We build CNC lathes for turning shops and need a three-jaw hydraulic power chuck of the 8-inch class for them.
The chuck is worked through a draw tube by the cylinder behind the headstock, in production runs on bar and blanks.

1. Volume is 1,500 a year. This is an upper-middle product: grip and life come before price, but price still counts.
2. It mounts on an ISO 702-1 A2-6 spindle: taper 106.375 mm at 7°7′30″ a side, nose 14 mm long, six M12 on 133.4 mm in three pairs 30° apart, and a 19.05 mm drive button.
3. The chuck's back must also take our stocked adapters for other spindles: 170 H6 register, 5 mm deep, same bolts.
4. The draw tube has a male M60 x 2 thread and needs 18 mm of engagement. It pulls or pushes up to 34 kN over 18 mm and cannot turn. The setter must adjust the jaws' travel from the front.
5. Bar of 45 mm must pass through. Bar from 16 mm up must be gripped. Some work is gripped in its bore.
6. Total static grip on outside diameters is at least 75 kN at full pull. The jaws open at least 6.5 mm on diameter.
7. At 4,500 rpm a third of the static grip must remain, with full, unbored top jaws.
8. Customers' top jaws must fit: 1.5 mm x 60° serration, 14 mm slot, two M12 at 25 mm. Supply one set that can be bored to suit the work.
9. It reaches no more than 160 mm from the spindle flange, swings within 270 mm at any jaw setting and weighs at most 27 kg. It is hoisted by an M10 eyebolt.
10. Our work stops fit the face with six M8 on 182 mm, in line with the mounting bolts.
11. It runs in coolant and chips, is greased by gun once a shift, and lasts a million outside clampings.
12. Mounted run-out is at most 0.03 mm.

# The design

## Turning 34 kN of pull into 75 kN of grip

Each jaw receives 34/3 = 11.3 kN of pull and must give at least 25 kN of grip. It must also be driven outward, for bores.

| Option | Sized at the brief's limits | Verdict |
|---|---|---|
| Bell-crank levers | A 30 mm wide tip of 7 mm radius at 25 kN: 0.418 √(25,000 × 206,000 / (30 × 7)) ≈ 2,070 MPa of line pressure | Too high for a million sliding contacts |
| Plain ramps | Push one way only | Cannot also grip in a bore |
| T-hooks in inclined grooves | Flat contact, driven both ways | Chosen |

The wedge angle sits between two limits. I take friction of 0.1 as the bad case. The grip acts about 20 mm ahead of the face and the hook pulls about 54 mm behind it. This 74 mm arm is held by guideway reactions about 50 mm apart, whose drag divides the grip by 1 + 2 × 0.1 × 74/50 = 1.3.

| Angle | Grip at friction 0.1 | Opening on diameter |
|---|---|---|
| 10° | 93 kN | 6.3 mm, even with all 18 mm of stroke: too little |
| 13° | 34/tan(13° + 5.7°)/1.3 = 77 kN | 2 × 16 × tan 13° = 7.4 mm |
| 15° | 69 kN: too little | 8.6 mm with 16 mm of stroke |

I take 13° and 16 mm, which leaves 2 mm of the cylinder's stroke for setting. With friction of 0.08 the grip is about 87 kN. I rate the chuck at 84 kN, or 28 kN a jaw.

## Fitting the wedge between bar and bolts

The through hole is 52 mm. Outside it come a thin chip tube, the wedge plunger and the mounting bolts. Bolt holes of 13 mm on 133.4 mm reach in to 60.2 mm radius.

A plunger bore that stayed clear of them with a 3 mm wall would be 114 mm across. The plunger's lips over the hooks would then be about 5 mm thick 58 mm behind the face, where their main bearing ends. I let the holes break into a 124 mm bore and cut six 14 mm flutes in the plunger's rim. The lips keep about 10 mm there, and their bending stress is about a quarter as high.

The hooks are 30 mm wide and 11 mm thick. Their lips bear over about 18 mm of length with the chuck open, and over 23 mm or more from mid-stroke to full pull. The force square to a lip pair is 11.3/(sin 13° + 0.08 cos 13°) = 37 kN, which gives about 210 MPa open and 160 MPa at mid-stroke. Both faces are case hardened and greased.

Forward travel ends on the floor of the body's bore, rearward travel on the adapter. The hooks stay engaged throughout.

## Holding the jaws against tipping

Each jaw slides in a T guideway with a 35 mm neck and a 58 x 15 mm head. Play is 0.04 mm on the neck and in height. The 56 mm flanges have side clearance, so only the neck guides sideways. The tipping moment of 28 kN × 74 mm = 2.1 kN m presses the flange forward at its inner end and back at its outer end. In a bore grip it reverses, and the outer end pulls on the front lips where the ways run out at the rim.

The master jaw takes standard top jaws on its serration. A T-nut holds them, and its tongue keys both jaws. The soft jaws' noses are 16 mm wide and clear each other by about 0.8 mm when shut.

## Setting the stroke when the tube cannot turn

A thread cut in the plunger would need the tube or the whole chuck to turn. A separate draw nut turns inside the plunger instead, trapped by a ring with six M8 screws. With top jaws and cover off, a wrench reaches its slots. Twelve dimples and a sprung ball hold the setting in steps of 2/12 = 0.17 mm.

The collar stands outside the thread, so the pull does not pass through the thread relief or the wrench slots. Each ring screw carries 34/6 = 5.7 kN.

## One body for several spindles

A spindle taper cut into the body would save a piece, but would not take the stocked adapters. The A2-6 adapter is therefore separate and 17 mm thick: 2 mm for the ring at full pull, 1 mm clear and 14 mm for the nose.

## Chips out, grease in

The cover carries a tube inside the plunger's sleeve. They still lap by 6 mm at full pull. The jaws' T-slots are blind at the inner end. One nipple per jaw feeds both flanges and the wedge faces.

## Pieces, materials and processes

At 1,500 a year, forging suits the large and highly loaded pieces. A master jaw cut from solid would start as a 2.4 kg block for a piece of less than 1 kg.

| Piece | No. | Material | Process | What it asks of the shape |
|---|---|---|---|---|
| Body | 1 | 42CrMo4 | Tempered forging, machined; ways and bore induction hardened, ground | Ways open at both ends for the T-cutter |
| Master jaw | 3 | 20MnCr5 | Drop forging, milled, case hardened, ground | Round reliefs where the wheel runs out |
| Wedge plunger | 1 | 20MnCr5 | Ring forging, machined, case hardened, ground | Grooves run through, with drilled sides |
| Adapter | 1 | 42CrMo4 | Ring forging, turned, hardened, ground | Taper and face seat together |
| Soft jaw | 3 | C45 | Milled from sawn flat bar, unhardened | Solid metal at the nose |
| T-nut | 3 | 42CrMo4 | Milled, tempered, tongue ground, blackened | Shoulders chamfered to clear the slot's radii |
| Draw nut | 1 | C45 | Turned from hollow bar, slotted | Thread relief |
| Retaining ring | 1 | 42CrMo4 | Turned from tempered hollow bar | About 2 mm of wall at the screw heads |
| Cover | 1 | C45 | Turned from hollow bar, milled, blackened | Thin tube, held in soft jaws |

Bought parts are six M12 x 35, six M8 x 16, three M6 x 20 and three M5 x 10 cap screws of class 12.9, three grease nipples, six M5 grease plugs, and the detent's 5 mm ball, spring and M6 set screw.

## Assembly from the bore outward

1. Fit plugs and nipples to the master jaws, and slide these into the body from the bore. Their hooks cannot pass the closed rim.
2. Put nut, ball, spring and set screw in the ring, and screw the ring to the plunger.
3. Push the jaws inward and slide the plunger on from behind. The hooks' bevelled tips find the grooves.
4. Fit adapter, cover, T-nuts and soft jaws.
5. Test stroke, grip, run-out and balance.

## Check against the brief

| Target | Verdict |
|---|---|
| 1,500 a year, upper-middle price | Processes suit the volume; not costed |
| A2-6 spindle, 170 mm register | Met in size, with a 106.375 mm taper at 7°7′30″ and a 170 H6 recess 5 mm deep; seating to be tested by gauge. The ring comes 2 mm past the register's floor at full pull, so each stocked adapter must be checked for room |
| M60 x 2 over 18 mm, 18 mm stroke, front setting | Met; uses 16 mm |
| 45 mm bar through | Met, 52 mm |
| Grip from 16 mm | Met, about 14 mm at mid-stroke |
| Grip in bores | At half force only, if the buyer agrees to a reducing valve; not yet strong enough for 34 kN of push |
| 75 kN grip | Not yet shown: 77 to 87 kN by calculation, but the low figure is only 3% over, on an assumed friction; to be measured before release. If it falls short, a 12° wedge gives 34/tan(12° + 5.7°)/1.3 = 82 kN and still opens 6.8 mm, but loads the hooks about 6% more, which their strengthening must allow for |
| 6.5 mm opening | Met, 7.4 mm |
| A third of the grip at 4,500 rpm | Missed, about 3,900 rpm at 84 kN of grip and 3,700 rpm at 77 kN |
| Customers' top jaws, one borable set | Met, 1.5 mm x 60° serration, 14 mm slot, two M12 at 25 mm; three soft jaws supplied |
| 160 mm reach | Met, 142.5 mm |
| 270 mm swing | Met, 237 mm with soft jaws nine teeth out |
| 27 kg, M10 eyebolt | Met, about 24 kg |
| Work stops | Met, six M8 on 182 mm in line with the mounting bolts |
| Coolant, chips, greasing each shift | Shielded and piped; to be tested |
| A million outside clampings | Missed close to the open stop by estimate, 880 against 850 MPa; to be tested once changed |
| 0.03 mm run-out | To be tested |

**Speed.** A jaw set weighs about 1.85 kg with its centre about 62 mm out. At 4,500 rpm it is flung out with 1.85 × 0.062 × 471² = 25 kN, which leaves about a tenth of the rated grip and almost nothing of 77 kN. To keep a third even of 77 kN, or 25.7 kN a jaw, a set may be flung out with no more than 25.7 × 2/3 = 17.1 kN, which allows 0.077 kg m where it now has 1.85 × 0.062 = 0.115. Aluminium soft jaws would take off 0.53 × 0.056 = 0.030 and still leave 0.085. The master jaws must therefore lose mass as well as the top jaws, which has to be worked out together with their fatigue below, and a spin test must follow before that speed is allowed. Until then the lathe's control caps the spindle at 3,600 rpm at full pull, where 1.85 × 0.062 × 377² = 16 kN leaves a third even of 77 kN, and lower for less pull or for top jaws that are heavier or set further out.

**Bore gripping.** At the full 34 kN of push I estimate that the guideway roots last only some 200,000 clampings, so I limit bore work to 17 kN. A reducing valve in the cylinder's push line holds it to this force, and is set before the chuck first turns a part; the jaws then also open at half force, which must be tried. The buyer has still to agree to this valve. Without it, the body's front lips and the 1 mm radii at the guideway roots must be strengthened before release.

**Fatigue.** The hook roots are estimated at 700 MPa, and at 880 MPa close to the open stop, against about 850 MPa that the case endures. Work should be gripped near mid-stroke. The round reliefs at the master jaws' flanges are estimated at up to 820 MPa, which is also close. The T-slot's lips carry screw preload and grip together and have little reserve. Before release the master jaw must be strengthened at all three places, and the plunger's lips checked with it. Thicker hooks thin the plunger's lips, and thicker T-slot lips push the slot down toward the nipple's seat, only 3 mm below it, so these sizes have to be worked out together. All three go into the life test.

The model that follows has neither the lighter jaws nor the strengthened master jaw.

design.py (build123d, millimetres) builds the pieces and their assembly, and ends with product, the parts list, where each made piece names the folder of its shop programs. Its other words: bodies: what moves as one, the first standing still; joints: a tree, each at 0 in the pose drawn; after: joints that move first; holds_by: the pair that keeps a setting, or hand, or load; stops: copies that meet at the end of a range; couples: gears, screws, belts and cables; followers: pushed along until they touch; springs: their two ends; order: each copy with the way it comes from, and how far; show: about six seconds of the product at work; stands: false if it is held, hung or bolted down; mounted: what a wall, door or bench holds; comes_out: pulls right out; part_of: the larger machine; yearly: how many are made in a year; spec: the ratings, loads, sizes and flows of such a product.

FILE: design.py
"""Three-jaw through-hole wedge power chuck, 8 inch, for an A2-6 spindle, with its jaws open.

Made pieces lie about the chuck's axis Z, with the body's face at z = 0 and the first jaw along +X.
"""
from math import cos, radians, sin, sqrt, tan

from build123d import *


JAWS = 3
JAW_ANGLES = [k * 360 / JAWS for k in range(JAWS)]
BETWEEN = 180 / JAWS
MID_ANGLES = [a + BETWEEN for a in JAW_ANGLES]
THROUGH_D = 52
PLAY, BORE_PLAY = 0.04, 0.06  # of ground sliding fits and of the plunger
STROKE = 16
EDGE = 0.5

# Body
BODY_D, BODY_L, RIM_CHAMFER, BACK_CHAMFER = 210, 91, 2.5, 1
FACE_RINGS, FACE_RING_DEPTH = (97, 162), 0.5
COVER_D, COVER_Z = 82, -8
RECESS_D, RECESS_Z = 170, -86  # power chuck recess 170 H6 x 5
BORE_D, BORE_Z = 124, -32  # the bolt holes break into it
BOLT_CIRCLE, BOLT_D, BOLT_SINK_D, BOLT_CHAMFER = 133.4, 13, 20, 0.8  # ISO 702-1 A2-6, M12
BOLT_SINK = 14
BOLT_ANGLES = [a + side * 15 for a in MID_ANGLES for side in (-1, 1)]
STOP_CIRCLE, STOP_M, STOP_DEPTH, STOP_SINK_D = 182, 8, 12, 10
EYE_M, EYE_Z, EYE_DEPTH, EYE_SINK_D = 10, -42, 18, 11.5
POCKET_W, POCKET_X = 20, 73  # room for the hooks' webs
SCALLOP_X, SCALLOP_R = 6, 57  # room for the plunger's lips to spring
MARK_X, MARK_Y, MARK_L, MARK_DEPTH = 93.2, -18.5, 4, 0.3  # stroke marks beside the first jaw
PITCH = {5: 0.8, 6: 1, 8: 1.25, 10: 1.5, 12: 1.75}
CORE = {5: 4.2, 6: 5, 8: 6.8, 10: 8.5, 12: 10.2}
POINT = 118

# Guideways and master jaws
JAW_W, FLANGE_W, WAY_W, WAY_FRONT, WAY_BACK = 35, 56, 58, -21, -36
RIB_Z, CHANNEL_W, CHANNEL_Z = -38, 32, -38.3
MASTER_IN, MASTER_OUT, FLANGE_BEVEL = 33, 104.5, 3
CORNER = 0.8  # chamfer on the jaws' outer corners
STEP_X, STEP_Z = 40, COVER_Z - 0.3  # the step runs close under the cover
ROOT_R = 1  # at the roots of the guideways, the back rib and the T-slot's lips
UNDERCUT_R, UNDERCUT, UNDERCUT_SUNK = 2, 1.5, 0.1  # round grinding relief, so deep in neck and flange
UNDERCUT_Y, UNDERCUT_Z = (JAW_W - PLAY) / 2 - UNDERCUT + UNDERCUT_R, WAY_FRONT - PLAY / 2 - UNDERCUT_SUNK + UNDERCUT_R
UNDERCUT_TILT = 45  # it runs out up the neck
TOOTH, TOOTH_Z, CREST = 1.5, 1.5, 0.4  # serration 1.5 x 60 degrees
ROOT = TOOTH / 4 / tan(radians(30))
SLOT_W, TEE_W, TEE_TOP, TEE_FLOOR = 14, 21, -9.5, -17  # jaw slot 14 H7
INDEX_R = 0.5  # index line on the neck's side, read against the stroke marks
SLOT_END, SLOT_R, TEE_R = 35.5, 4.2, 10.2  # the T-slot is blind, and keeps chips from the wedge
NIPPLE_M, NIPPLE_Z, NIPPLE_DEPTH, NIPPLE_SINK_D, NIPPLE_SINK = 6, -28, 8, 16, 11
GREASE_X, PLUG_M, PLUG_L, PLUG_SUNK, PLUG_DEPTH = 76, 5, 5, 0.3, 6.5  # cross drilling and its plugs
GREASE_D = CORE[PLUG_M]
FEED_D, FEED_Y = 2, 20.3  # feed holes through the flanges
TRACK_Y, TRACK_R, TRACK_DEPTH = 22, 4, 0.4  # grease grooves in the flanges
FRONT_TRACK, BACK_TRACK = (42, 94), (64, 94)

# Wedge hooks and their grooves
WEDGE = 13  # degrees from the axis
SLOPE = tan(radians(WEDGE))
JAW_STROKE = STROKE * SLOPE
HOOK_W, HOOK_T, HOOK_ROOT, HOOK_TIP = 30, 11, -31, -76
LEAD_IN = 1.5  # the hook's tip is bevelled on both faces to find its groove
LEAD_Z = HOOK_TIP + LEAD_IN / tan(radians(30))
WEB_W, WEB_ROOT_X, WEB_TIP_X, WEB_R = 16, 75, 58, 8
RELIEF_X, RELIEF_R, RIB_R = 64, 4.2, 2.5
LIP_UNDERCUT, LIP_Z, LIP_R = 2, -40, 1.5  # the ground lip faces run out into a relief and a root radius
GROOVE_W, GROOVE_NECK, MOUTH = HOOK_W + 1, WEB_W + 2 * LIP_R + 0.2, 2
ROOT_D, ROOT_Y = HOOK_T + 0.4, 16  # drillings round both sides of each groove and let the wheel run out
WEDGE_FLOOR = Plane((MASTER_IN, 0, HOOK_ROOT), x_dir=(SLOPE, 0, -1), z_dir=(1, 0, SLOPE))
# The wedge's grease outlets lie where the plunger covers them over the whole stroke
OUTLET_ALONG, OUTLET_Y, OUTLET_D, DUCT_R, DUCT_DEPTH = 24, 12, 2, 2, 1.6
OUTLET = WEDGE_FLOOR.from_local_coords((OUTLET_ALONG, 0, 0))
GALLERY = Vector(GREASE_X, 0, NIPPLE_Z) - OUTLET

# Plunger, draw nut and retaining ring
PLUNGER_D, PLUNGER_BACK = BORE_D - BORE_PLAY, RECESS_Z + STROKE
FLUTE_D = 14  # six flutes in its rim clear the mounting bolts
SLEEVE_Z, SLEEVE_GAP = -22, 0.5  # its conical sleeve laps the cover's tube, just under the grooves' floors
OIL_Z, OIL_R, OIL_DEPTH = -50, 1.5, 0.6  # a groove carries grease from the wedges round the bore
NUT_M, NUT_PITCH, NUT_THREAD = 60, 2, 18  # draw tube thread M60 x 2
# At full pull nut and ring stay 1 ahead of the A2-6 spindle nose, whatever its bore
NUT_D, NUT_FRONT, NUT_BACK, NUT_PLAY = 66, -45.5, -72, 0.1
COLLAR_D, COLLAR_BACK, COLLAR_R = 72, -66.5, 0.8
PILOT_D, PILOT_R, NUT_GAP = 65, 1.2, 0.2
NUT_RELIEF_D, NUT_RELIEF = 60.5, 4
WRENCH_SLOTS, WRENCH_W, WRENCH_X, WRENCH_R = 4, 10, 29.5, 2.6
RING_D, RING_FRONT, RING_BACK = 108, -58, NUT_BACK
NOTCH_X, NOTCH_W, NOTCH_R = 38.5, 38, 5.5
RING_CIRCLE, RING_M, RING_DEPTH, RING_HOLE_D, RING_SINK_D, RING_SINK = 90, 8, 13, 9, 14, 8
RING_ANGLES = [a + side * 20 for a in MID_ANGLES for side in (-1, 1)]

# Detent of the draw nut, on the rim of its collar
DIMPLES, DIMPLE_D, DIMPLE_X, DETENT_Z = 12, 3.8, COLLAR_D / 2 - NUT_GAP, -63  # 90 degree cones
BALL_D, DETENT_D, DETENT_M, DETENT_DEPTH, SET_SCREW_L = 5, 5.1, 6, 9.5, 6
SPRING_D, SPRING_WIRE, SPRING_FREE, SPRING_FITTED = 4.63, 0.63, 9.6, 7
BALL_X = DIMPLE_X - DIMPLE_D / 2 + BALL_D / sqrt(2)
SPRING_X = BALL_X + sqrt((BALL_D / 2) ** 2 - (SPRING_D / 2 - SPRING_WIRE) ** 2)

# Cover
COVER_CROWN, CROWN_D, COVER_PLAY = 2, 56, 0.1
COVER_FLAT, COVER_RELIEF_W = 36, JAW_W + 1
TUBE_D, TUBE_PLAY, TUBE_END = 57, 0.5, NUT_FRONT + 1.5
CHIP_BEVEL = 1.2  # on tube and nut: it turns chips out into the bore as they close up
COVER_CIRCLE, COVER_M, COVER_DEPTH, COVER_HOLE_D, COVER_SINK_D, COVER_SEAT = 70, 5, 8.5, 5.5, 9.5, -5

# Soft jaws and T-nuts
SOFT_L, SOFT_TOP, SOFT_SLOT_Z, NOSE_W = 95, 39.5, 6, 16
SOFT_OUT = MASTER_OUT - TOOTH / 2
SOFT_IN = SOFT_OUT - SOFT_L
NOSE_L = (JAW_W - NOSE_W) / 2 / tan(radians(BETWEEN))
JAW_M, JAW_SPACING, JAW_HOLE_D, JAW_SINK_D, JAW_SINK = 12, 25, 13, 19, 20  # 8 inch top jaw
TNUT_X = SOFT_OUT - 24 - JAW_SPACING / 2
JAW_HOLES = [(TNUT_X + side * JAW_SPACING / 2, 0) for side in (-1, 1)]
TNUT_L, TNUT_W, TNUT_TOP, TNUT_FOOT, TONGUE_W = 46, 20, 5, -16.5, SLOT_W - 0.03
TNUT_CORNER = 4  # takes 1 off the tongue's corners too, as a lead-in

# Adapter
ADAPTER_D, ADAPTER_BACK = RECESS_D - 0.02, -103
TAPER_D, TAPER = 106.375, 7.125  # ISO 702-1 A2-6 short taper
TAPER_SMALL_D = TAPER_D - 2 * (RECESS_Z - ADAPTER_BACK) * tan(radians(TAPER))
RING_ROOM_D, RING_ROOM_Z = RING_D + 1, RING_BACK - STROKE - 0.5
BUTTON_D, BUTTON_DEPTH, BUTTON_ANGLE = 19.5, 8, BOLT_ANGLES[0] - 30  # for the 19.05 drive button
ADAPTER_CIRCLE, ADAPTER_M, ADAPTER_DEPTH = 150, 6, 12
ADAPTER_HOLE_D, ADAPTER_SINK_D, ADAPTER_SINK = 6.6, 11, 7

UP, ONWARD = (Align.CENTER, Align.CENTER, Align.MIN), (Align.MIN, Align.CENTER)


def on_circle(d, angles):
    return [(d / 2 * cos(radians(a)), d / 2 * sin(radians(a))) for a in angles]


def from_front(z, points):
    return [Pos(x, y, z) for x, y in points]


def from_back(z, points):
    return [Pos(x, y, z) * Rot(180, 0, 0) for x, y in points]


def radial(r, angle, z):
    """A place whose Z points away from the chuck's axis."""
    return Rot(0, 0, angle) * Pos(r, 0, z) * Rot(0, 90, 0)


def wedge_x(z, above=0):
    """Distance from the axis of a wedge face that lies so far above the groove's floor."""
    return MASTER_IN + (HOOK_ROOT - z) * SLOPE + above / cos(radians(WEDGE))


def drill_point(d):
    return d / 2 / tan(radians(POINT / 2))


def drilled(m, depth):
    """Depth of the tap drill's tip for a blind thread."""
    return depth + 2.5 * PITCH[m] + drill_point(CORE[m])


def blind_hole(d, tip):
    with BuildPart() as hole:
        with BuildSketch(Plane.XZ):
            Polygon((0, 0), (0, -tip), (d / 2, drill_point(d) - tip), (d / 2, 0), align=None)
        revolve(axis=Axis.Z)
    return hole.part


def tapped_hole(m, depth, sink_d=0, tip=None):
    with BuildPart() as hole:
        add(blind_hole(CORE[m], tip or drilled(m, depth)))
        with Locations((0, 0, -depth)):
            Cylinder(m / 2, depth, align=UP)
        if sink_d:
            with Locations((0, 0, -sink_d / 2)):
                Cone(0, sink_d / 2, sink_d / 2, align=UP)
    return hole.part


def bar(x0, x1, width, z0, z1):
    """A block along a jaw's centre line."""
    return Pos(x0, -width / 2, z0) * Solid.make_box(x1 - x0, width, z1 - z0)


def rims(part, d, *heights):
    """The circular edges of that diameter at those heights."""
    return [e for e in part.edges().filter_by(GeomType.CIRCLE)
            if abs(2 * e.radius - d) < 1e-3 and any(abs(e.arc_center.Z - z) < 1e-3 for z in heights)]


def tooth_gaps(inner, outer):
    return [outer - k * TOOTH for k in range(int((outer - inner) / TOOTH) + 1)]


def serration(inner, outer, facing):
    """The vee grooves of a serrated face that looks along +Z (1) or -Z (-1)."""
    half = (ROOT + CREST) * tan(radians(30))
    with BuildPart() as grooves:
        with BuildSketch(Plane.XZ):
            with Locations([(x, TOOTH_Z) for x in tooth_gaps(inner, outer)]):
                Polygon((0, -ROOT), (half, CREST), (-half, CREST), align=None, rotation=90 - 90 * facing)
        extrude(amount=JAW_W, both=True)
    return grooves.part


def round_groove(length, r):
    with BuildPart() as groove:
        with BuildSketch():
            with Locations((length / 2, 0)):
                SlotCenterToCenter(length, 2 * r)
            split(bisect_by=Plane.XZ)
        revolve(axis=Axis.X)
    return groove.part


def plug_places(sunk):
    return [Pos(GREASE_X, side * (FLANGE_W / 2 - sunk), NIPPLE_Z) * Rot(-90 * side, 0, 0) for side in (1, -1)]


def stroke_marks():
    """Place and length of the ticks for open, mid-stroke and shut."""
    return [(MARK_X - k * JAW_STROKE / 2, MARK_L * (1 + k % 2)) for k in range(3)]


def make_body():
    with BuildPart() as body:
        with BuildSketch(Plane.XZ):
            Polygon((COVER_D / 2, 0), (COVER_D / 2, COVER_Z), (TUBE_D / 2, COVER_Z), (TUBE_D / 2, BORE_Z),
                    (BORE_D / 2, BORE_Z), (BORE_D / 2, RECESS_Z), (RECESS_D / 2, RECESS_Z),
                    (RECESS_D / 2, -BODY_L), (BODY_D / 2, -BODY_L), (BODY_D / 2, 0), align=None)
            with Locations([(d / 2, 0) for d in FACE_RINGS]):
                RegularPolygon(FACE_RING_DEPTH, 4, mode=Mode.SUBTRACT)
        revolve(axis=Axis.Z)
        chamfer(rims(body, BODY_D, 0), RIM_CHAMFER)
        chamfer(rims(body, BODY_D, -BODY_L), BACK_CHAMFER)
        chamfer(rims(body, RECESS_D, -BODY_L) + rims(body, BORE_D, RECESS_Z), EDGE)
        # T guideways
        with PolarLocations(0, JAWS):
            add(bar(0, BODY_D / 2, JAW_W, WAY_BACK, 0), mode=Mode.SUBTRACT)
            add(bar(0, BODY_D / 2 + 1, CHANNEL_W, CHANNEL_Z, 0), mode=Mode.SUBTRACT)
        with BuildSketch(*[Rot(0, 0, a) * Plane.YZ.location for a in JAW_ANGLES]):
            with Locations((0, (WAY_FRONT + WAY_BACK) / 2)):
                RectangleRounded(WAY_W, WAY_FRONT - WAY_BACK, ROOT_R)
        extrude(amount=BODY_D / 2, mode=Mode.SUBTRACT)
        with BuildSketch(Plane.XY.offset(RECESS_Z)):
            with PolarLocations(POCKET_X / 2, JAWS):
                SlotCenterToCenter(POCKET_X, POCKET_W)
            with PolarLocations(SCALLOP_X, JAWS):
                Circle(SCALLOP_R)
        extrude(amount=BORE_Z - RECESS_Z, mode=Mode.SUBTRACT)
        for x, length in stroke_marks():
            with BuildSketch(Plane.XZ.offset(-MARK_Y)):
                with Locations((x, 0)):
                    RegularPolygon(MARK_DEPTH, 4)
            extrude(amount=length, mode=Mode.SUBTRACT)
        # Mounting bolts, work stops, cover, eyebolt and adapter
        with Locations(on_circle(BOLT_CIRCLE, BOLT_ANGLES)):
            CounterBoreHole(BOLT_D / 2, BOLT_SINK_D / 2, BOLT_SINK)
        chamfer(rims(body, BOLT_SINK_D, 0), BOLT_CHAMFER)
        with Locations(on_circle(STOP_CIRCLE, BOLT_ANGLES)):
            add(tapped_hole(STOP_M, STOP_DEPTH, STOP_SINK_D), mode=Mode.SUBTRACT)
        with Locations(from_front(COVER_Z, on_circle(COVER_CIRCLE, MID_ANGLES))):
            add(tapped_hole(COVER_M, COVER_DEPTH), mode=Mode.SUBTRACT)
        with Locations(radial(BODY_D / 2, BETWEEN, EYE_Z)):
            add(tapped_hole(EYE_M, EYE_DEPTH, EYE_SINK_D), mode=Mode.SUBTRACT)
        with Locations(from_back(RECESS_Z, on_circle(ADAPTER_CIRCLE, MID_ANGLES))):
            add(tapped_hole(ADAPTER_M, ADAPTER_DEPTH), mode=Mode.SUBTRACT)
    return body.part


def side_relief():
    """The room beside a hook's web, which leaves the hook a T and takes one of the plunger's lips."""
    lip, past = HOOK_T - PLAY, 2 * HOOK_TIP - LEAD_Z
    with BuildPart() as room:
        with BuildSketch(Plane.XZ.offset(WEB_W / 2)) as outline:
            Polygon((wedge_x(HOOK_ROOT, lip - LIP_UNDERCUT), HOOK_ROOT), (wedge_x(RIB_Z, lip - LIP_UNDERCUT), RIB_Z),
                    (wedge_x(LIP_Z, lip), LIP_Z), (wedge_x(LEAD_Z, lip), LEAD_Z), (wedge_x(past, lip - 2 * LEAD_IN), past),
                    (MASTER_OUT, past), (MASTER_OUT, RIB_Z), (RELIEF_X, RIB_Z), (RELIEF_X, HOOK_ROOT), align=None)
            corners = outline.vertices().group_by(Axis.Y)
            fillet([*corners[-1], corners[-2].sort_by(Axis.X)[0]], RELIEF_R)
            fillet(outline.vertices().sort_by_distance((RELIEF_X, RIB_Z))[0], RIB_R)
        extrude(amount=FLANGE_W / 2)
        fillet(room.edges().group_by(Axis.Y)[-1], LIP_R)
    return room.part


def blind_slot(width, r, top, root_r=0):
    with BuildPart() as slot:
        with BuildSketch(Plane.XY.offset(TEE_FLOOR)):
            with Locations((SLOT_END, 0)):
                RectangleRounded(MASTER_OUT, width, r, align=ONWARD)
        extrude(amount=top - TEE_FLOOR)
        if root_r:
            fillet(slot.edges().group_by(Axis.Z)[-1], root_r)
    return slot.part


def make_master_jaw():
    front, back, side = WAY_FRONT - PLAY / 2, WAY_BACK + PLAY / 2, side_relief()
    with BuildPart() as jaw:
        # Guide flanges and neck
        with BuildSketch(Plane.XY.offset(back)):
            Polygon((MASTER_IN, 0), (MASTER_OUT, 0), (MASTER_OUT, (JAW_W - PLAY) / 2),
                    (MASTER_OUT - FLANGE_BEVEL, FLANGE_W / 2 - CORNER), (MASTER_OUT - FLANGE_BEVEL - CORNER, FLANGE_W / 2),
                    (MASTER_IN + FLANGE_BEVEL, FLANGE_W / 2), (MASTER_IN, (JAW_W - PLAY) / 2), align=None)
            mirror(about=Plane.XZ)
        extrude(amount=front - back)
        with BuildSketch(Plane.XY.offset(front)) as neck:
            with Locations((MASTER_IN, 0)):
                Rectangle(MASTER_OUT - MASTER_IN, JAW_W - PLAY, align=ONWARD)
            chamfer(neck.vertices().group_by(Axis.X)[-1], CORNER)
        extrude(amount=TOOTH_Z + CREST - front)
        with BuildSketch(Plane.YZ):
            with Locations(Pos(UNDERCUT_Y, UNDERCUT_Z) * Rot(0, 0, -UNDERCUT_TILT) * Pos(0, UNDERCUT_R)):
                SlotCenterToCenter(2 * UNDERCUT_R, 2 * UNDERCUT_R, rotation=90)
            mirror(about=Plane.YZ)
        extrude(amount=MASTER_OUT, mode=Mode.SUBTRACT)
        # Back rib and wedge hook
        with BuildSketch(Plane.XZ) as hook:
            Polygon((MASTER_IN, HOOK_ROOT), (wedge_x(LEAD_Z), LEAD_Z), (wedge_x(HOOK_TIP, LEAD_IN), HOOK_TIP),
                    (WEB_TIP_X, HOOK_TIP), (WEB_ROOT_X, RIB_Z), (MASTER_OUT, RIB_Z), (MASTER_OUT, HOOK_ROOT), align=None)
            fillet(hook.vertices().sort_by_distance((WEB_ROOT_X, RIB_Z))[0], WEB_R)
        add(bar(MASTER_IN, RELIEF_X - RELIEF_R, FLANGE_W, RIB_Z, HOOK_ROOT), mode=Mode.SUBTRACT)
        extrude(amount=HOOK_W / 2, both=True)
        fillet([jaw.edges().sort_by_distance((GREASE_X, y, back))[0] for y in (HOOK_W / 2, -HOOK_W / 2)], ROOT_R)
        add(side, mode=Mode.SUBTRACT)
        mirror(side, about=Plane.XZ, mode=Mode.SUBTRACT)
        # Step under the cover, T-slot, index line and serration
        add(bar(MASTER_IN, STEP_X, JAW_W, STEP_Z, SOFT_SLOT_Z), mode=Mode.SUBTRACT)
        add(blind_slot(SLOT_W, SLOT_R, SOFT_SLOT_Z), mode=Mode.SUBTRACT)
        add(blind_slot(TEE_W, TEE_R, TEE_TOP, ROOT_R), mode=Mode.SUBTRACT)
        with Locations((MARK_X, (PLAY - JAW_W) / 2 + MARK_DEPTH - INDEX_R)):
            Cylinder(INDEX_R, SOFT_SLOT_Z, align=UP, mode=Mode.SUBTRACT)
        add(serration(STEP_X, MASTER_OUT, 1), mode=Mode.SUBTRACT)
        # Grease runs from the nipple to both faces of each flange
        seat = MASTER_OUT - NIPPLE_SINK
        with Locations(radial(seat, 0, NIPPLE_Z)):
            Cylinder(NIPPLE_SINK_D / 2, NIPPLE_SINK, align=UP, mode=Mode.SUBTRACT)
            add(tapped_hole(NIPPLE_M, NIPPLE_DEPTH, tip=seat - GREASE_X + GREASE_D), mode=Mode.SUBTRACT)
        with Locations(plug_places(0)):
            CounterBoreHole(GREASE_D / 2, PLUG_M / 2, PLUG_DEPTH, depth=FLANGE_W / 2)
        with Locations((GREASE_X, FEED_Y, front), (GREASE_X, -FEED_Y, front)):
            Hole(FEED_D / 2)
        for (x0, x1), z in ((FRONT_TRACK, front + TRACK_R - TRACK_DEPTH), (BACK_TRACK, back - TRACK_R + TRACK_DEPTH)):
            with Locations((x0, TRACK_Y, z), (x0, -TRACK_Y, z)):
                add(round_groove(x1 - x0, TRACK_R), mode=Mode.SUBTRACT)
        # It runs on to a duct across the hook's inner face, and through the hook to both lip faces
        with Locations(Plane(OUTLET, z_dir=-GALLERY).offset(GREASE_D)):
            add(blind_hole(GREASE_D, GALLERY.length + GREASE_D), mode=Mode.SUBTRACT)
        with Locations(WEDGE_FLOOR.location * Pos(OUTLET_ALONG, 0, 0) * Rot(180, 0, 90)):
            with Locations((-OUTLET_Y, 0, DUCT_R - DUCT_DEPTH)):
                add(round_groove(2 * OUTLET_Y, DUCT_R), mode=Mode.SUBTRACT)
            with Locations((OUTLET_Y, 0), (-OUTLET_Y, 0)):
                Hole(OUTLET_D / 2, HOOK_T)
    return jaw.part


def make_soft_jaw():
    with BuildPart() as jaw:
        with BuildSketch(Plane.XY.offset(TOOTH_Z - CREST)):
            Polygon((SOFT_IN, 0), (SOFT_OUT, 0), (SOFT_OUT, JAW_W / 2 - CORNER), (SOFT_OUT - CORNER, JAW_W / 2),
                    (SOFT_IN + NOSE_L, JAW_W / 2), (SOFT_IN, NOSE_W / 2), align=None)
            mirror(about=Plane.XZ)
        extrude(amount=SOFT_TOP - TOOTH_Z + CREST)
        with Locations(from_front(SOFT_TOP, JAW_HOLES)):
            CounterBoreHole(JAW_HOLE_D / 2, JAW_SINK_D / 2, JAW_SINK)
        chamfer(jaw.edges().group_by(Axis.Z)[-1], EDGE)
        add(bar(SOFT_IN, SOFT_OUT, SLOT_W, 0, SOFT_SLOT_Z), mode=Mode.SUBTRACT)
        add(serration(SOFT_IN, SOFT_OUT, -1), mode=Mode.SUBTRACT)
    return jaw.part


def make_t_nut():
    with BuildPart() as nut:
        add(bar(0, MASTER_OUT, TNUT_W, TNUT_FOOT, TEE_TOP))
        chamfer(nut.edges().filter_by(Axis.X).group_by(Axis.Z)[-1], ROOT_R)
        add(bar(0, MASTER_OUT, TONGUE_W, TEE_TOP, TNUT_TOP))
        with BuildSketch(Plane.XY.offset(TNUT_FOOT)) as outline:
            with Locations((TNUT_X, 0)):
                Rectangle(TNUT_L, TNUT_W)
            chamfer(outline.vertices(), TNUT_CORNER)
        extrude(amount=TNUT_TOP - TNUT_FOOT, mode=Mode.INTERSECT)
        with Locations(JAW_HOLES):
            Hole(JAW_M / 2)
    return nut.part


def make_plunger():
    sleeve = [(wedge_x(z, -SLEEVE_GAP), z) for z in (BORE_Z, SLEEVE_Z)]
    with BuildPart() as plunger:
        with BuildSketch(Plane.XZ) as section:
            Polygon((TUBE_D / 2, SLEEVE_Z), (TUBE_D / 2, NUT_FRONT), (PILOT_D / 2, NUT_FRONT),
                    (PILOT_D / 2, RING_FRONT), (RING_D / 2, RING_FRONT), (RING_D / 2, PLUNGER_BACK),
                    (PLUNGER_D / 2, PLUNGER_BACK), (PLUNGER_D / 2, BORE_Z), *sleeve, align=None)
            for corner, r in (((PILOT_D / 2, NUT_FRONT), PILOT_R), ((RING_D / 2, RING_FRONT), EDGE), (sleeve[0], EDGE)):
                fillet(section.vertices().sort_by_distance(corner)[0], r)
            with Locations((PLUNGER_D / 2 + OIL_R - OIL_DEPTH, OIL_Z)):
                Circle(OIL_R, mode=Mode.SUBTRACT)
        revolve(axis=Axis.Z)
        chamfer(rims(plunger, PLUNGER_D, BORE_Z, PLUNGER_BACK), 2 * EDGE)
        chamfer(rims(plunger, PILOT_D, RING_FRONT) + rims(plunger, TUBE_D, SLEEVE_Z), EDGE)
        # Inclined T-grooves, with round roots under their lips and a chamfer at their mouths
        across = Plane(WEDGE_FLOOR.offset(-PLAY / 2).origin, x_dir=WEDGE_FLOOR.z_dir, z_dir=WEDGE_FLOOR.x_dir)
        with BuildSketch(*[Rot(0, 0, a) * across.location for a in JAW_ANGLES]):
            Rectangle(HOOK_T, GROOVE_W, align=ONWARD)
            Rectangle(BORE_D / 2, GROOVE_NECK, align=ONWARD)
            with Locations((HOOK_T / 2, ROOT_Y), (HOOK_T / 2, -ROOT_Y)):
                Circle(ROOT_D / 2)
        extrude(amount=BODY_L, mode=Mode.SUBTRACT)
        with BuildSketch(Plane.XY.offset(BORE_Z)):
            with PolarLocations(wedge_x(BORE_Z, HOOK_T) - MOUTH, JAWS):
                SlotCenterToCenter(HOOK_W, 4 * MOUTH, rotation=90)
        extrude(amount=-1.5 * MOUTH, taper=45, mode=Mode.SUBTRACT)
        with Locations(from_front(BORE_Z, on_circle(BOLT_CIRCLE, BOLT_ANGLES))):
            Hole(FLUTE_D / 2)
        with Locations(from_back(RING_FRONT, on_circle(RING_CIRCLE, RING_ANGLES))):
            add(tapped_hole(RING_M, RING_DEPTH), mode=Mode.SUBTRACT)
    return plunger.part


def make_draw_nut():
    front, relief, shoulder = NUT_FRONT - NUT_GAP, NUT_BACK + NUT_THREAD, RING_FRONT - NUT_GAP
    journal, collar, pilot = NUT_D - NUT_PLAY, COLLAR_D - 2 * NUT_GAP, PILOT_D - 2 * NUT_GAP
    with BuildPart() as nut:
        # The collar stands over the thread, so the pull passes neither the relief nor the wrench slots
        with BuildSketch(Plane.XZ):
            Polygon((THROUGH_D / 2, front), (THROUGH_D / 2, relief + NUT_RELIEF),
                    (NUT_RELIEF_D / 2, relief + NUT_RELIEF), (NUT_RELIEF_D / 2, relief), (NUT_M / 2, relief),
                    (NUT_M / 2, NUT_BACK), (journal / 2, NUT_BACK), (journal / 2, COLLAR_BACK),
                    (collar / 2, COLLAR_BACK), (collar / 2, shoulder), (pilot / 2, shoulder), (pilot / 2, front), align=None)
        revolve(axis=Axis.Z)
        fillet(rims(nut, journal, COLLAR_BACK) + rims(nut, pilot, shoulder), COLLAR_R)
        chamfer(rims(nut, journal, NUT_BACK), EDGE)
        chamfer(rims(nut, pilot, front), 2 * EDGE)
        chamfer(rims(nut, THROUGH_D, front), CHIP_BEVEL)
        with BuildSketch(Plane.XY.offset(front)):
            with PolarLocations(0, WRENCH_SLOTS):
                RectangleRounded(WRENCH_X, WRENCH_W, WRENCH_R, align=ONWARD)
        extrude(amount=relief - front, mode=Mode.SUBTRACT)
        with Locations([radial(DIMPLE_X - DIMPLE_D / 2, k * 360 / DIMPLES, DETENT_Z) for k in range(DIMPLES)]):
            Cone(0, DIMPLE_D, DIMPLE_D, align=UP, mode=Mode.SUBTRACT)
    return nut.part


def make_retaining_ring():
    outside = RING_D - NUT_GAP
    with BuildPart() as ring:
        with Locations((0, 0, RING_BACK)):
            Cylinder(outside / 2, RING_FRONT - RING_BACK, align=UP)
        with Locations((0, 0, RING_FRONT)):
            CounterBoreHole(NUT_D / 2, COLLAR_D / 2, RING_FRONT - COLLAR_BACK)
        chamfer(rims(ring, outside, RING_BACK) + rims(ring, NUT_D, RING_BACK), EDGE)
        chamfer(rims(ring, outside, RING_FRONT) + rims(ring, NUT_D, COLLAR_BACK), COLLAR_R)
        # The hooks pass through three notches
        with BuildSketch(Plane.XY.offset(RING_BACK)):
            with PolarLocations(NOTCH_X, JAWS):
                RectangleRounded(NOTCH_W, NOTCH_W, NOTCH_R, align=ONWARD)
        extrude(amount=RING_FRONT - RING_BACK, mode=Mode.SUBTRACT)
        with Locations(from_back(RING_BACK, on_circle(RING_CIRCLE, RING_ANGLES))):
            CounterBoreHole(RING_HOLE_D / 2, RING_SINK_D / 2, RING_SINK)
        with Locations(radial(outside / 2, BETWEEN, DETENT_Z)):
            CounterBoreHole(DETENT_D / 2, DETENT_M / 2, DETENT_DEPTH, depth=outside / 2)
    return ring.part


def make_cover():
    flange, tube = COVER_D - COVER_PLAY, TUBE_D - TUBE_PLAY
    with BuildPart() as cover:
        with BuildSketch(Plane.XZ):
            Polygon((THROUGH_D / 2, COVER_CROWN), (THROUGH_D / 2, TUBE_END), (tube / 2, TUBE_END),
                    (tube / 2, COVER_Z), (flange / 2, COVER_Z), (flange / 2, 0), (CROWN_D / 2, COVER_CROWN),
                    align=None)
        revolve(axis=Axis.Z)
        chamfer(rims(cover, THROUGH_D, COVER_CROWN) + rims(cover, tube, TUBE_END) + rims(cover, flange, COVER_Z), EDGE)
        chamfer(rims(cover, THROUGH_D, TUBE_END), CHIP_BEVEL)
        # Flats for the master jaws, reliefs for the soft jaws
        with PolarLocations(0, JAWS):
            add(bar(COVER_FLAT, COVER_D, COVER_D, COVER_Z, COVER_CROWN), mode=Mode.SUBTRACT)
            add(bar(0, COVER_D, COVER_RELIEF_W, 0, COVER_CROWN), mode=Mode.SUBTRACT)
        with Locations(from_front(COVER_CROWN, on_circle(COVER_CIRCLE, MID_ANGLES))):
            CounterBoreHole(COVER_HOLE_D / 2, COVER_SINK_D / 2, COVER_CROWN - COVER_SEAT)
    return cover.part


def make_adapter():
    with BuildPart() as adapter:
        with BuildSketch(Plane.XZ):
            Polygon((TAPER_SMALL_D / 2, RECESS_Z), (TAPER_D / 2, ADAPTER_BACK), (ADAPTER_D / 2, ADAPTER_BACK),
                    (ADAPTER_D / 2, RECESS_Z), align=None)
        revolve(axis=Axis.Z)
        chamfer(rims(adapter, ADAPTER_D, RECESS_Z, ADAPTER_BACK), 2 * EDGE)
        chamfer(rims(adapter, TAPER_D, ADAPTER_BACK), EDGE)
        with Locations((0, 0, RING_ROOM_Z)):
            Cylinder(RING_ROOM_D / 2, RECESS_Z - RING_ROOM_Z, align=UP, mode=Mode.SUBTRACT)
        fillet(rims(adapter, RING_ROOM_D, RING_ROOM_Z), EDGE)
        with Locations(from_back(ADAPTER_BACK, on_circle(BOLT_CIRCLE, BOLT_ANGLES))):
            Hole(BOLT_D / 2)
        with Locations(from_back(ADAPTER_BACK, on_circle(BOLT_CIRCLE, [BUTTON_ANGLE]))):
            Hole(BUTTON_D / 2, BUTTON_DEPTH)
        with Locations(from_back(ADAPTER_BACK, on_circle(ADAPTER_CIRCLE, MID_ANGLES))):
            CounterBoreHole(ADAPTER_HOLE_D / 2, ADAPTER_SINK_D / 2, ADAPTER_SINK)
    return adapter.part


def make_cap_screw(m, length):
    head, key = {5: (8.5, 4), 6: (10, 5), 8: (13, 6), 12: (18, 10)}[m]  # ISO 4762
    with BuildPart() as screw:
        Cylinder(head / 2, m, align=UP)
        chamfer(rims(screw, head, m), m / 10)
        with Locations((0, 0, -length)):
            Cylinder(m / 2, length, align=UP)
        with BuildSketch(Plane.XY.offset(m)):
            RegularPolygon(key / 2, 6, major_radius=False)
        extrude(amount=-0.55 * m, mode=Mode.SUBTRACT)
    return screw.part


def make_set_screw(m, length):
    with BuildPart() as screw:  # ISO 4026
        with Locations((0, 0, -length)):
            Cylinder(m / 2, length, align=UP)
        with BuildSketch():
            RegularPolygon(m / 4, 6, major_radius=False)
        extrude(amount=-2, mode=Mode.SUBTRACT)
    return screw.part


def make_detent_ball():
    with BuildPart() as ball:
        Sphere(BALL_D / 2)
    return ball.part


def make_detent_spring():
    with BuildPart() as spring:
        Cylinder(SPRING_D / 2, SPRING_FITTED, align=UP)
        Hole(SPRING_D / 2 - SPRING_WIRE)
    return spring.part


def make_grease_nipple():
    with BuildPart() as nipple:
        with BuildSketch(Plane.XZ):
            Polygon((0, -5.5), (NIPPLE_M / 2, -5.5), (NIPPLE_M / 2, 3), (2.3, 4), (2.3, 5.5), (3.25, 6.8),
                    (3.25, 7.6), (2, 10), (0, 10), align=None)
        revolve(axis=Axis.Z)
        with BuildSketch():
            RegularPolygon(3.5, 6, major_radius=False)
        extrude(amount=3)
        Hole(0.8)
    return nipple.part


# The chuck lies as on the spindle: axis level, face toward -Y, first jaw upright
CHUCK = Pos(0, 0, BODY_D / 2) * Rot(90, 0, 0) * Rot(0, 0, 90)
STATIONS = [CHUCK * Rot(0, 0, a) for a in JAW_ANGLES]
FRONT, BACK = [0, -1, 0], [0, 1, 0]


def detent(r):
    return CHUCK * radial(r, BETWEEN, DETENT_Z)


def outward(angle):
    return (CHUCK * Rot(0, 0, angle)).x_axis.direction


if __name__ == "__main__":
    master_jaw, soft_jaw, t_nut, nipple = make_master_jaw(), make_soft_jaw(), make_t_nut(), make_grease_nipple()
    jaw_screw, ring_screw = make_cap_screw(JAW_M, 35), make_cap_screw(RING_M, 16)
    cover_screw, adapter_screw = make_cap_screw(COVER_M, 10), make_cap_screw(ADAPTER_M, 20)
    plug = make_set_screw(PLUG_M, PLUG_L)
    jaw_seats = from_front(SOFT_TOP - JAW_SINK, JAW_HOLES)
    ring_seats = from_back(RING_BACK + RING_SINK, on_circle(RING_CIRCLE, RING_ANGLES))
    cover_seats = from_front(COVER_SEAT, on_circle(COVER_CIRCLE, MID_ANGLES))
    adapter_seats = from_back(ADAPTER_BACK + ADAPTER_SINK, on_circle(ADAPTER_CIRCLE, MID_ANGLES))
    assembly = Compound(children=[
        CHUCK * make_body(),  # Body-1
        CHUCK * make_cover(),  # Cover-1
        CHUCK * make_adapter(),  # Adapter-1
        CHUCK * make_plunger(),  # Wedge plunger-1
        CHUCK * make_draw_nut(),  # Draw nut-1
        CHUCK * make_retaining_ring(),  # Retaining ring-1
        detent(BALL_X) * make_detent_ball(),  # Detent ball-1
        detent(SPRING_X) * make_detent_spring(),  # Detent spring-1
        detent(SPRING_X + SPRING_FITTED + SET_SCREW_L) * make_set_screw(DETENT_M, SET_SCREW_L),  # Set screw-1
        *[at * master_jaw for at in STATIONS],  # Master jaw
        *[at * soft_jaw for at in STATIONS],  # Soft jaw
        *[at * t_nut for at in STATIONS],  # T-nut
        *[at * radial(MASTER_OUT - NIPPLE_SINK, 0, NIPPLE_Z) * nipple for at in STATIONS],  # Grease nipple
        *[at * seat * plug for at in STATIONS for seat in plug_places(PLUG_SUNK)],  # Grease plug
        *[at * seat * jaw_screw for at in STATIONS for seat in jaw_seats],  # Jaw screw
        *[CHUCK * seat * ring_screw for seat in ring_seats],  # Ring screw
        *[CHUCK * seat * cover_screw for seat in cover_seats],  # Cover screw
        *[CHUCK * seat * adapter_screw for seat in adapter_seats],  # Adapter screw
    ])


def copies(name, count):
    return [f"{name}-{n + 1}" for n in range(count)]


def pair(n):
    return 2 * n - 1, 2 * n


def slackened(n):
    return {f"clamp {k}": 360 for k in pair(n)}


EACH_JAW = list(enumerate(JAW_ANGLES, 1))
PULL, GRIP = 34000, 84000  # newtons at rest; these jaws keep a third of the grip to about 3,900 rpm
LIFT = PITCH[JAW_M]
# A T-nut is home where its corners meet the round end of the slot
TNUT_HOME = SLOT_END + TEE_R - sqrt(TEE_R ** 2 - (TEE_R - (TEE_W - TNUT_W) / 2) ** 2) - TNUT_CORNER
SHIFT_IN, SHIFT_OUT = (x - TNUT_X + TNUT_L / 2 for x in (TNUT_HOME, MASTER_OUT))

product = {
    "name": "Three-jaw hydraulic power chuck, 8 inch, A2-6",
    "yearly": 1500,
    "part_of": "CNC lathe",
    "stands": False,
    "mounted": ["Adapter-1"],  # six M12 x 105 bolts, fitted at the lathe, clamp body and adapter to the spindle
    "pieces": {
        "Body": {"folder": "body", "material": "alloy steel 42CrMo4", "finish": "steel"},
        "Master jaw": {"folder": "master_jaw", "material": "case-hardening steel 20MnCr5", "finish": "steel"},
        "Soft jaw": {"folder": "soft_jaw", "material": "steel C45", "finish": "steel"},
        "T-nut": {"folder": "t_nut", "material": "alloy steel 42CrMo4", "finish": "blackened steel"},
        "Wedge plunger": {"folder": "plunger", "material": "case-hardening steel 20MnCr5", "finish": "steel"},
        "Draw nut": {"folder": "draw_nut", "material": "steel C45", "finish": "steel",
                     "threads": [{"male": False, "d": NUT_M, "pitch": NUT_PITCH,
                                  "from": [0, 0, NUT_BACK], "to": [0, 0, NUT_BACK + NUT_THREAD]}]},
        "Retaining ring": {"folder": "retaining_ring", "material": "alloy steel 42CrMo4", "finish": "steel"},
        "Cover": {"folder": "cover", "material": "steel C45", "finish": "blackened steel"},
        "Adapter": {"folder": "adapter", "material": "alloy steel 42CrMo4", "finish": "steel"},
        # Cap screws are of class 12.9
        "Jaw screw": {"bought": "ISO4762 M12x35", "finish": "blackened steel"},
        "Ring screw": {"bought": "ISO4762 M8x16", "finish": "blackened steel"},
        "Cover screw": {"bought": "ISO4762 M5x10", "finish": "blackened steel"},
        "Adapter screw": {"bought": "ISO4762 M6x20", "finish": "blackened steel"},
        "Set screw": {"bought": "ISO4026 M6x6", "finish": "blackened steel"},  # trapped by the plunger's skirt
        "Grease plug": {"bought": "ISO4026 M5x5", "finish": "blackened steel"},  # set with thread sealant
        "Detent ball": {"bought": "BALL 5"},
        "Detent spring": {"bought": f"compression spring {SPRING_WIRE} x {SPRING_D}, free length {SPRING_FREE}",
                          "material": "spring steel", "finish": "steel", "grams": 0.2},
        "Grease nipple": {"bought": "grease nipple DIN 71412 A M6x1", "material": "steel", "finish": "zinc steel",
                          "grams": 3, "threads": [{"male": True, "d": NIPPLE_M, "pitch": 1,
                                                   "from": [0, 0, 0], "to": [0, 0, -5.5]}]},
    },
    "bodies": {
        "body": ["Body-1"],
        "plunger": ["Wedge plunger-1", "Retaining ring-1", "Set screw-1", "Detent spring-1", *copies("Ring screw", 6)],
        "nut": ["Draw nut-1"],
        "ball": ["Detent ball-1"],
        **{f"jaw {n}": [f"Master jaw-{n}", f"Grease nipple-{n}", *(f"Grease plug-{k}" for k in pair(n))]
           for n, _ in EACH_JAW},
        **{f"T-nut {n}": [f"T-nut-{n}"] for n, _ in EACH_JAW},
        **{f"soft jaw {n}": [f"Soft jaw-{n}"] for n, _ in EACH_JAW},
        **{f"screw {k}": [f"Jaw screw-{k}"] for n, _ in EACH_JAW for k in pair(n)},
    },
    "joints": [
        {"name": "draw", "type": "slide", "on": "body", "moves": "plunger", "axis": BACK,
         "at": (CHUCK * Pos(0, 0, NUT_FRONT)).position, "range": [0, STROKE]},
        *[{"name": f"grip {n}", "type": "slide", "on": "body", "moves": f"jaw {n}", "axis": -outward(a),
           "at": (CHUCK * radial(TNUT_X, a, NIPPLE_Z)).position, "range": [0, JAW_STROKE]} for n, a in EACH_JAW],
        {"name": "stroke setting", "type": "hinge", "on": "plunger", "moves": "nut", "axis": BACK,
         "at": detent(0).position, "holds_by": ["Detent ball-1", "Draw nut-1"]},
        {"name": "detent", "type": "slide", "on": "plunger", "moves": "ball", "axis": outward(BETWEEN),
         "at": detent(BALL_X).position, "range": [0, DIMPLE_X + BALL_D / 2 - BALL_X]},
        # A soft jaw is slackened, lifted out of mesh and shifted
        *[{"name": f"clamp {k}", "type": "screw", "on": f"T-nut {n}", "moves": f"screw {k}", "axis": FRONT,
           "at": (CHUCK * radial(x, a, TNUT_TOP)).position, "pitch": PITCH[JAW_M], "range": [0, 12 * 360],
           "comes_out": True} for n, a in EACH_JAW for k, (x, _) in zip(pair(n), JAW_HOLES)],
        *[{"name": f"lift {n}", "type": "slide", "on": f"T-nut {n}", "moves": f"soft jaw {n}", "axis": FRONT,
           "at": (CHUCK * radial(TNUT_X, a, TNUT_TOP)).position, "range": [0, LIFT], "after": slackened(n),
           "holds_by": [f"Jaw screw-{2 * n}", f"Soft jaw-{n}"]} for n, a in EACH_JAW],
        # It seats only at whole teeth, and is used only with its T-nut within the slot
        *[{"name": f"shift {n}", "type": "slide", "on": f"jaw {n}", "moves": f"T-nut {n}", "axis": outward(a),
           "at": (CHUCK * radial(TNUT_X, a, TEE_TOP)).position, "range": [SHIFT_IN, SHIFT_OUT], "comes_out": True,
           "after": {**slackened(n), f"lift {n}": LIFT}, "holds_by": [f"Soft jaw-{n}", f"Master jaw-{n}"]}
          for n, a in EACH_JAW],
    ],
    "stops": [{"joint": "draw", "at": 0, "between": ["Wedge plunger-1", "Body-1"]},
              {"joint": "draw", "at": STROKE, "between": ["Wedge plunger-1", "Adapter-1"]},
              *[{"joint": f"lift {n}", "at": at, "between": [f"Soft jaw-{n}", other]} for n, _ in EACH_JAW
                for at, other in ((0, f"Master jaw-{n}"), (LIFT, f"Jaw screw-{2 * n}"))],
              *[{"joint": f"shift {n}", "at": SHIFT_IN, "between": [f"T-nut-{n}", f"Master jaw-{n}"]}
                for n, _ in EACH_JAW]],
    "couples": [{"follows": f"grip {n}", "drive": "draw", "ratio": SLOPE,
                 "between": [f"Master jaw-{n}", "Wedge plunger-1"]} for n, _ in EACH_JAW],
    "followers": [{"joint": "detent", "between": ["Detent ball-1", "Draw nut-1"], "toward": -1}],
    "springs": [{"copy": "Detent spring-1", "from": ["ball", detent(SPRING_X).position],
                 "to": ["plunger", detent(SPRING_X + SPRING_FITTED).position]}],
    "order": [
        {"put": ["Body-1"]},
        *[{"group": f"master jaw {n}", "steps": [
            {"put": [f"Master jaw-{n}"]},
            {"put": [f"Grease plug-{2 * n - 1}"], "from": outward(a + 90), "travel": 10},
            {"put": [f"Grease plug-{2 * n}"], "from": outward(a - 90), "travel": 10},
            {"put": [f"Grease nipple-{n}"], "from": outward(a), "travel": 25}]} for n, a in EACH_JAW],
        *[{"put": [f"@master jaw {n}"], "path": [outward(a) * -MASTER_OUT / 2, [0, 100, 0]]} for n, a in EACH_JAW],
        {"group": "plunger unit", "steps": [
            {"put": ["Retaining ring-1"]},
            {"put": ["Draw nut-1"], "from": FRONT, "travel": 30},
            *[{"put": [name], "from": outward(BETWEEN), "travel": 25}
              for name in ("Detent ball-1", "Detent spring-1", "Set screw-1")],
            {"put": ["Wedge plunger-1"], "from": FRONT, "travel": 30},
            {"put": copies("Ring screw", 6), "from": BACK, "travel": 35}]},
        # The master jaws are pushed inward first, and ride out again as the plunger slides onto their hooks
        {"put": ["@plunger unit"], "from": BACK, "travel": 60},
        {"put": ["Adapter-1"], "from": BACK, "travel": 20},
        {"put": copies("Adapter screw", 3), "from": BACK, "travel": 35},
        {"put": ["Cover-1"], "from": FRONT, "travel": 60},
        {"put": copies("Cover screw", 3), "from": FRONT, "travel": 25},
        *[{"put": [f"T-nut-{n}"], "from": outward(a), "travel": 70} for n, a in EACH_JAW],
        {"put": copies("Soft jaw", 3), "from": FRONT, "travel": 20},
        {"put": copies("Jaw screw", 6), "from": FRONT, "travel": 60},
    ],
    "show": [{"move": {"draw": STROKE}, "seconds": 1.5}, {"move": {"draw": 0}, "seconds": 1.5}] * 2,
    "spec": {
        "mates": [["Adapter-1", "A2-6 chuck"], ["Body-1", "power chuck 8 in"], ["Draw nut-1", "M60x2"],
                  ["Soft jaw-1", "jaw 8 in"]],
        # The chuck holds no oil: the lathe's cylinder pulls the draw nut through its draw tube
        "work": [{"drive": "draw", "by": "fluid", "out": "grip 1", "travel": round(JAW_STROKE, 2),
                  "newtons": GRIP / JAWS, "rated": PULL}],
        "loads": [{"joint": "draw", "newtons": PULL},
                  *[{"on": f"Soft jaw-{n}", "newtons": GRIP / JAWS, "way": outward(a),
                     "at": (CHUCK * radial(SOFT_IN, a, SOFT_TOP / 2)).position} for n, a in EACH_JAW]],
        # Each nipple feeds guideway and wedge lip; the outlets on the jaw's other side are alike
        "flows": [{"of": "grease", "in": (at * Pos(MASTER_OUT - 3, 0, NIPPLE_Z)).position,
                   "out": (at * Pos(out)).position, "bore": 1.5} for at in STATIONS
                  for out in ((GREASE_X, FEED_Y, WAY_FRONT - 1.5),
                              WEDGE_FLOOR.from_local_coords((OUTLET_ALONG, OUTLET_Y, HOOK_T - 1.5)))],
        "size": [BODY_D, SOFT_TOP - ADAPTER_BACK, BODY_D],
        "grams": 24000,
    },
}
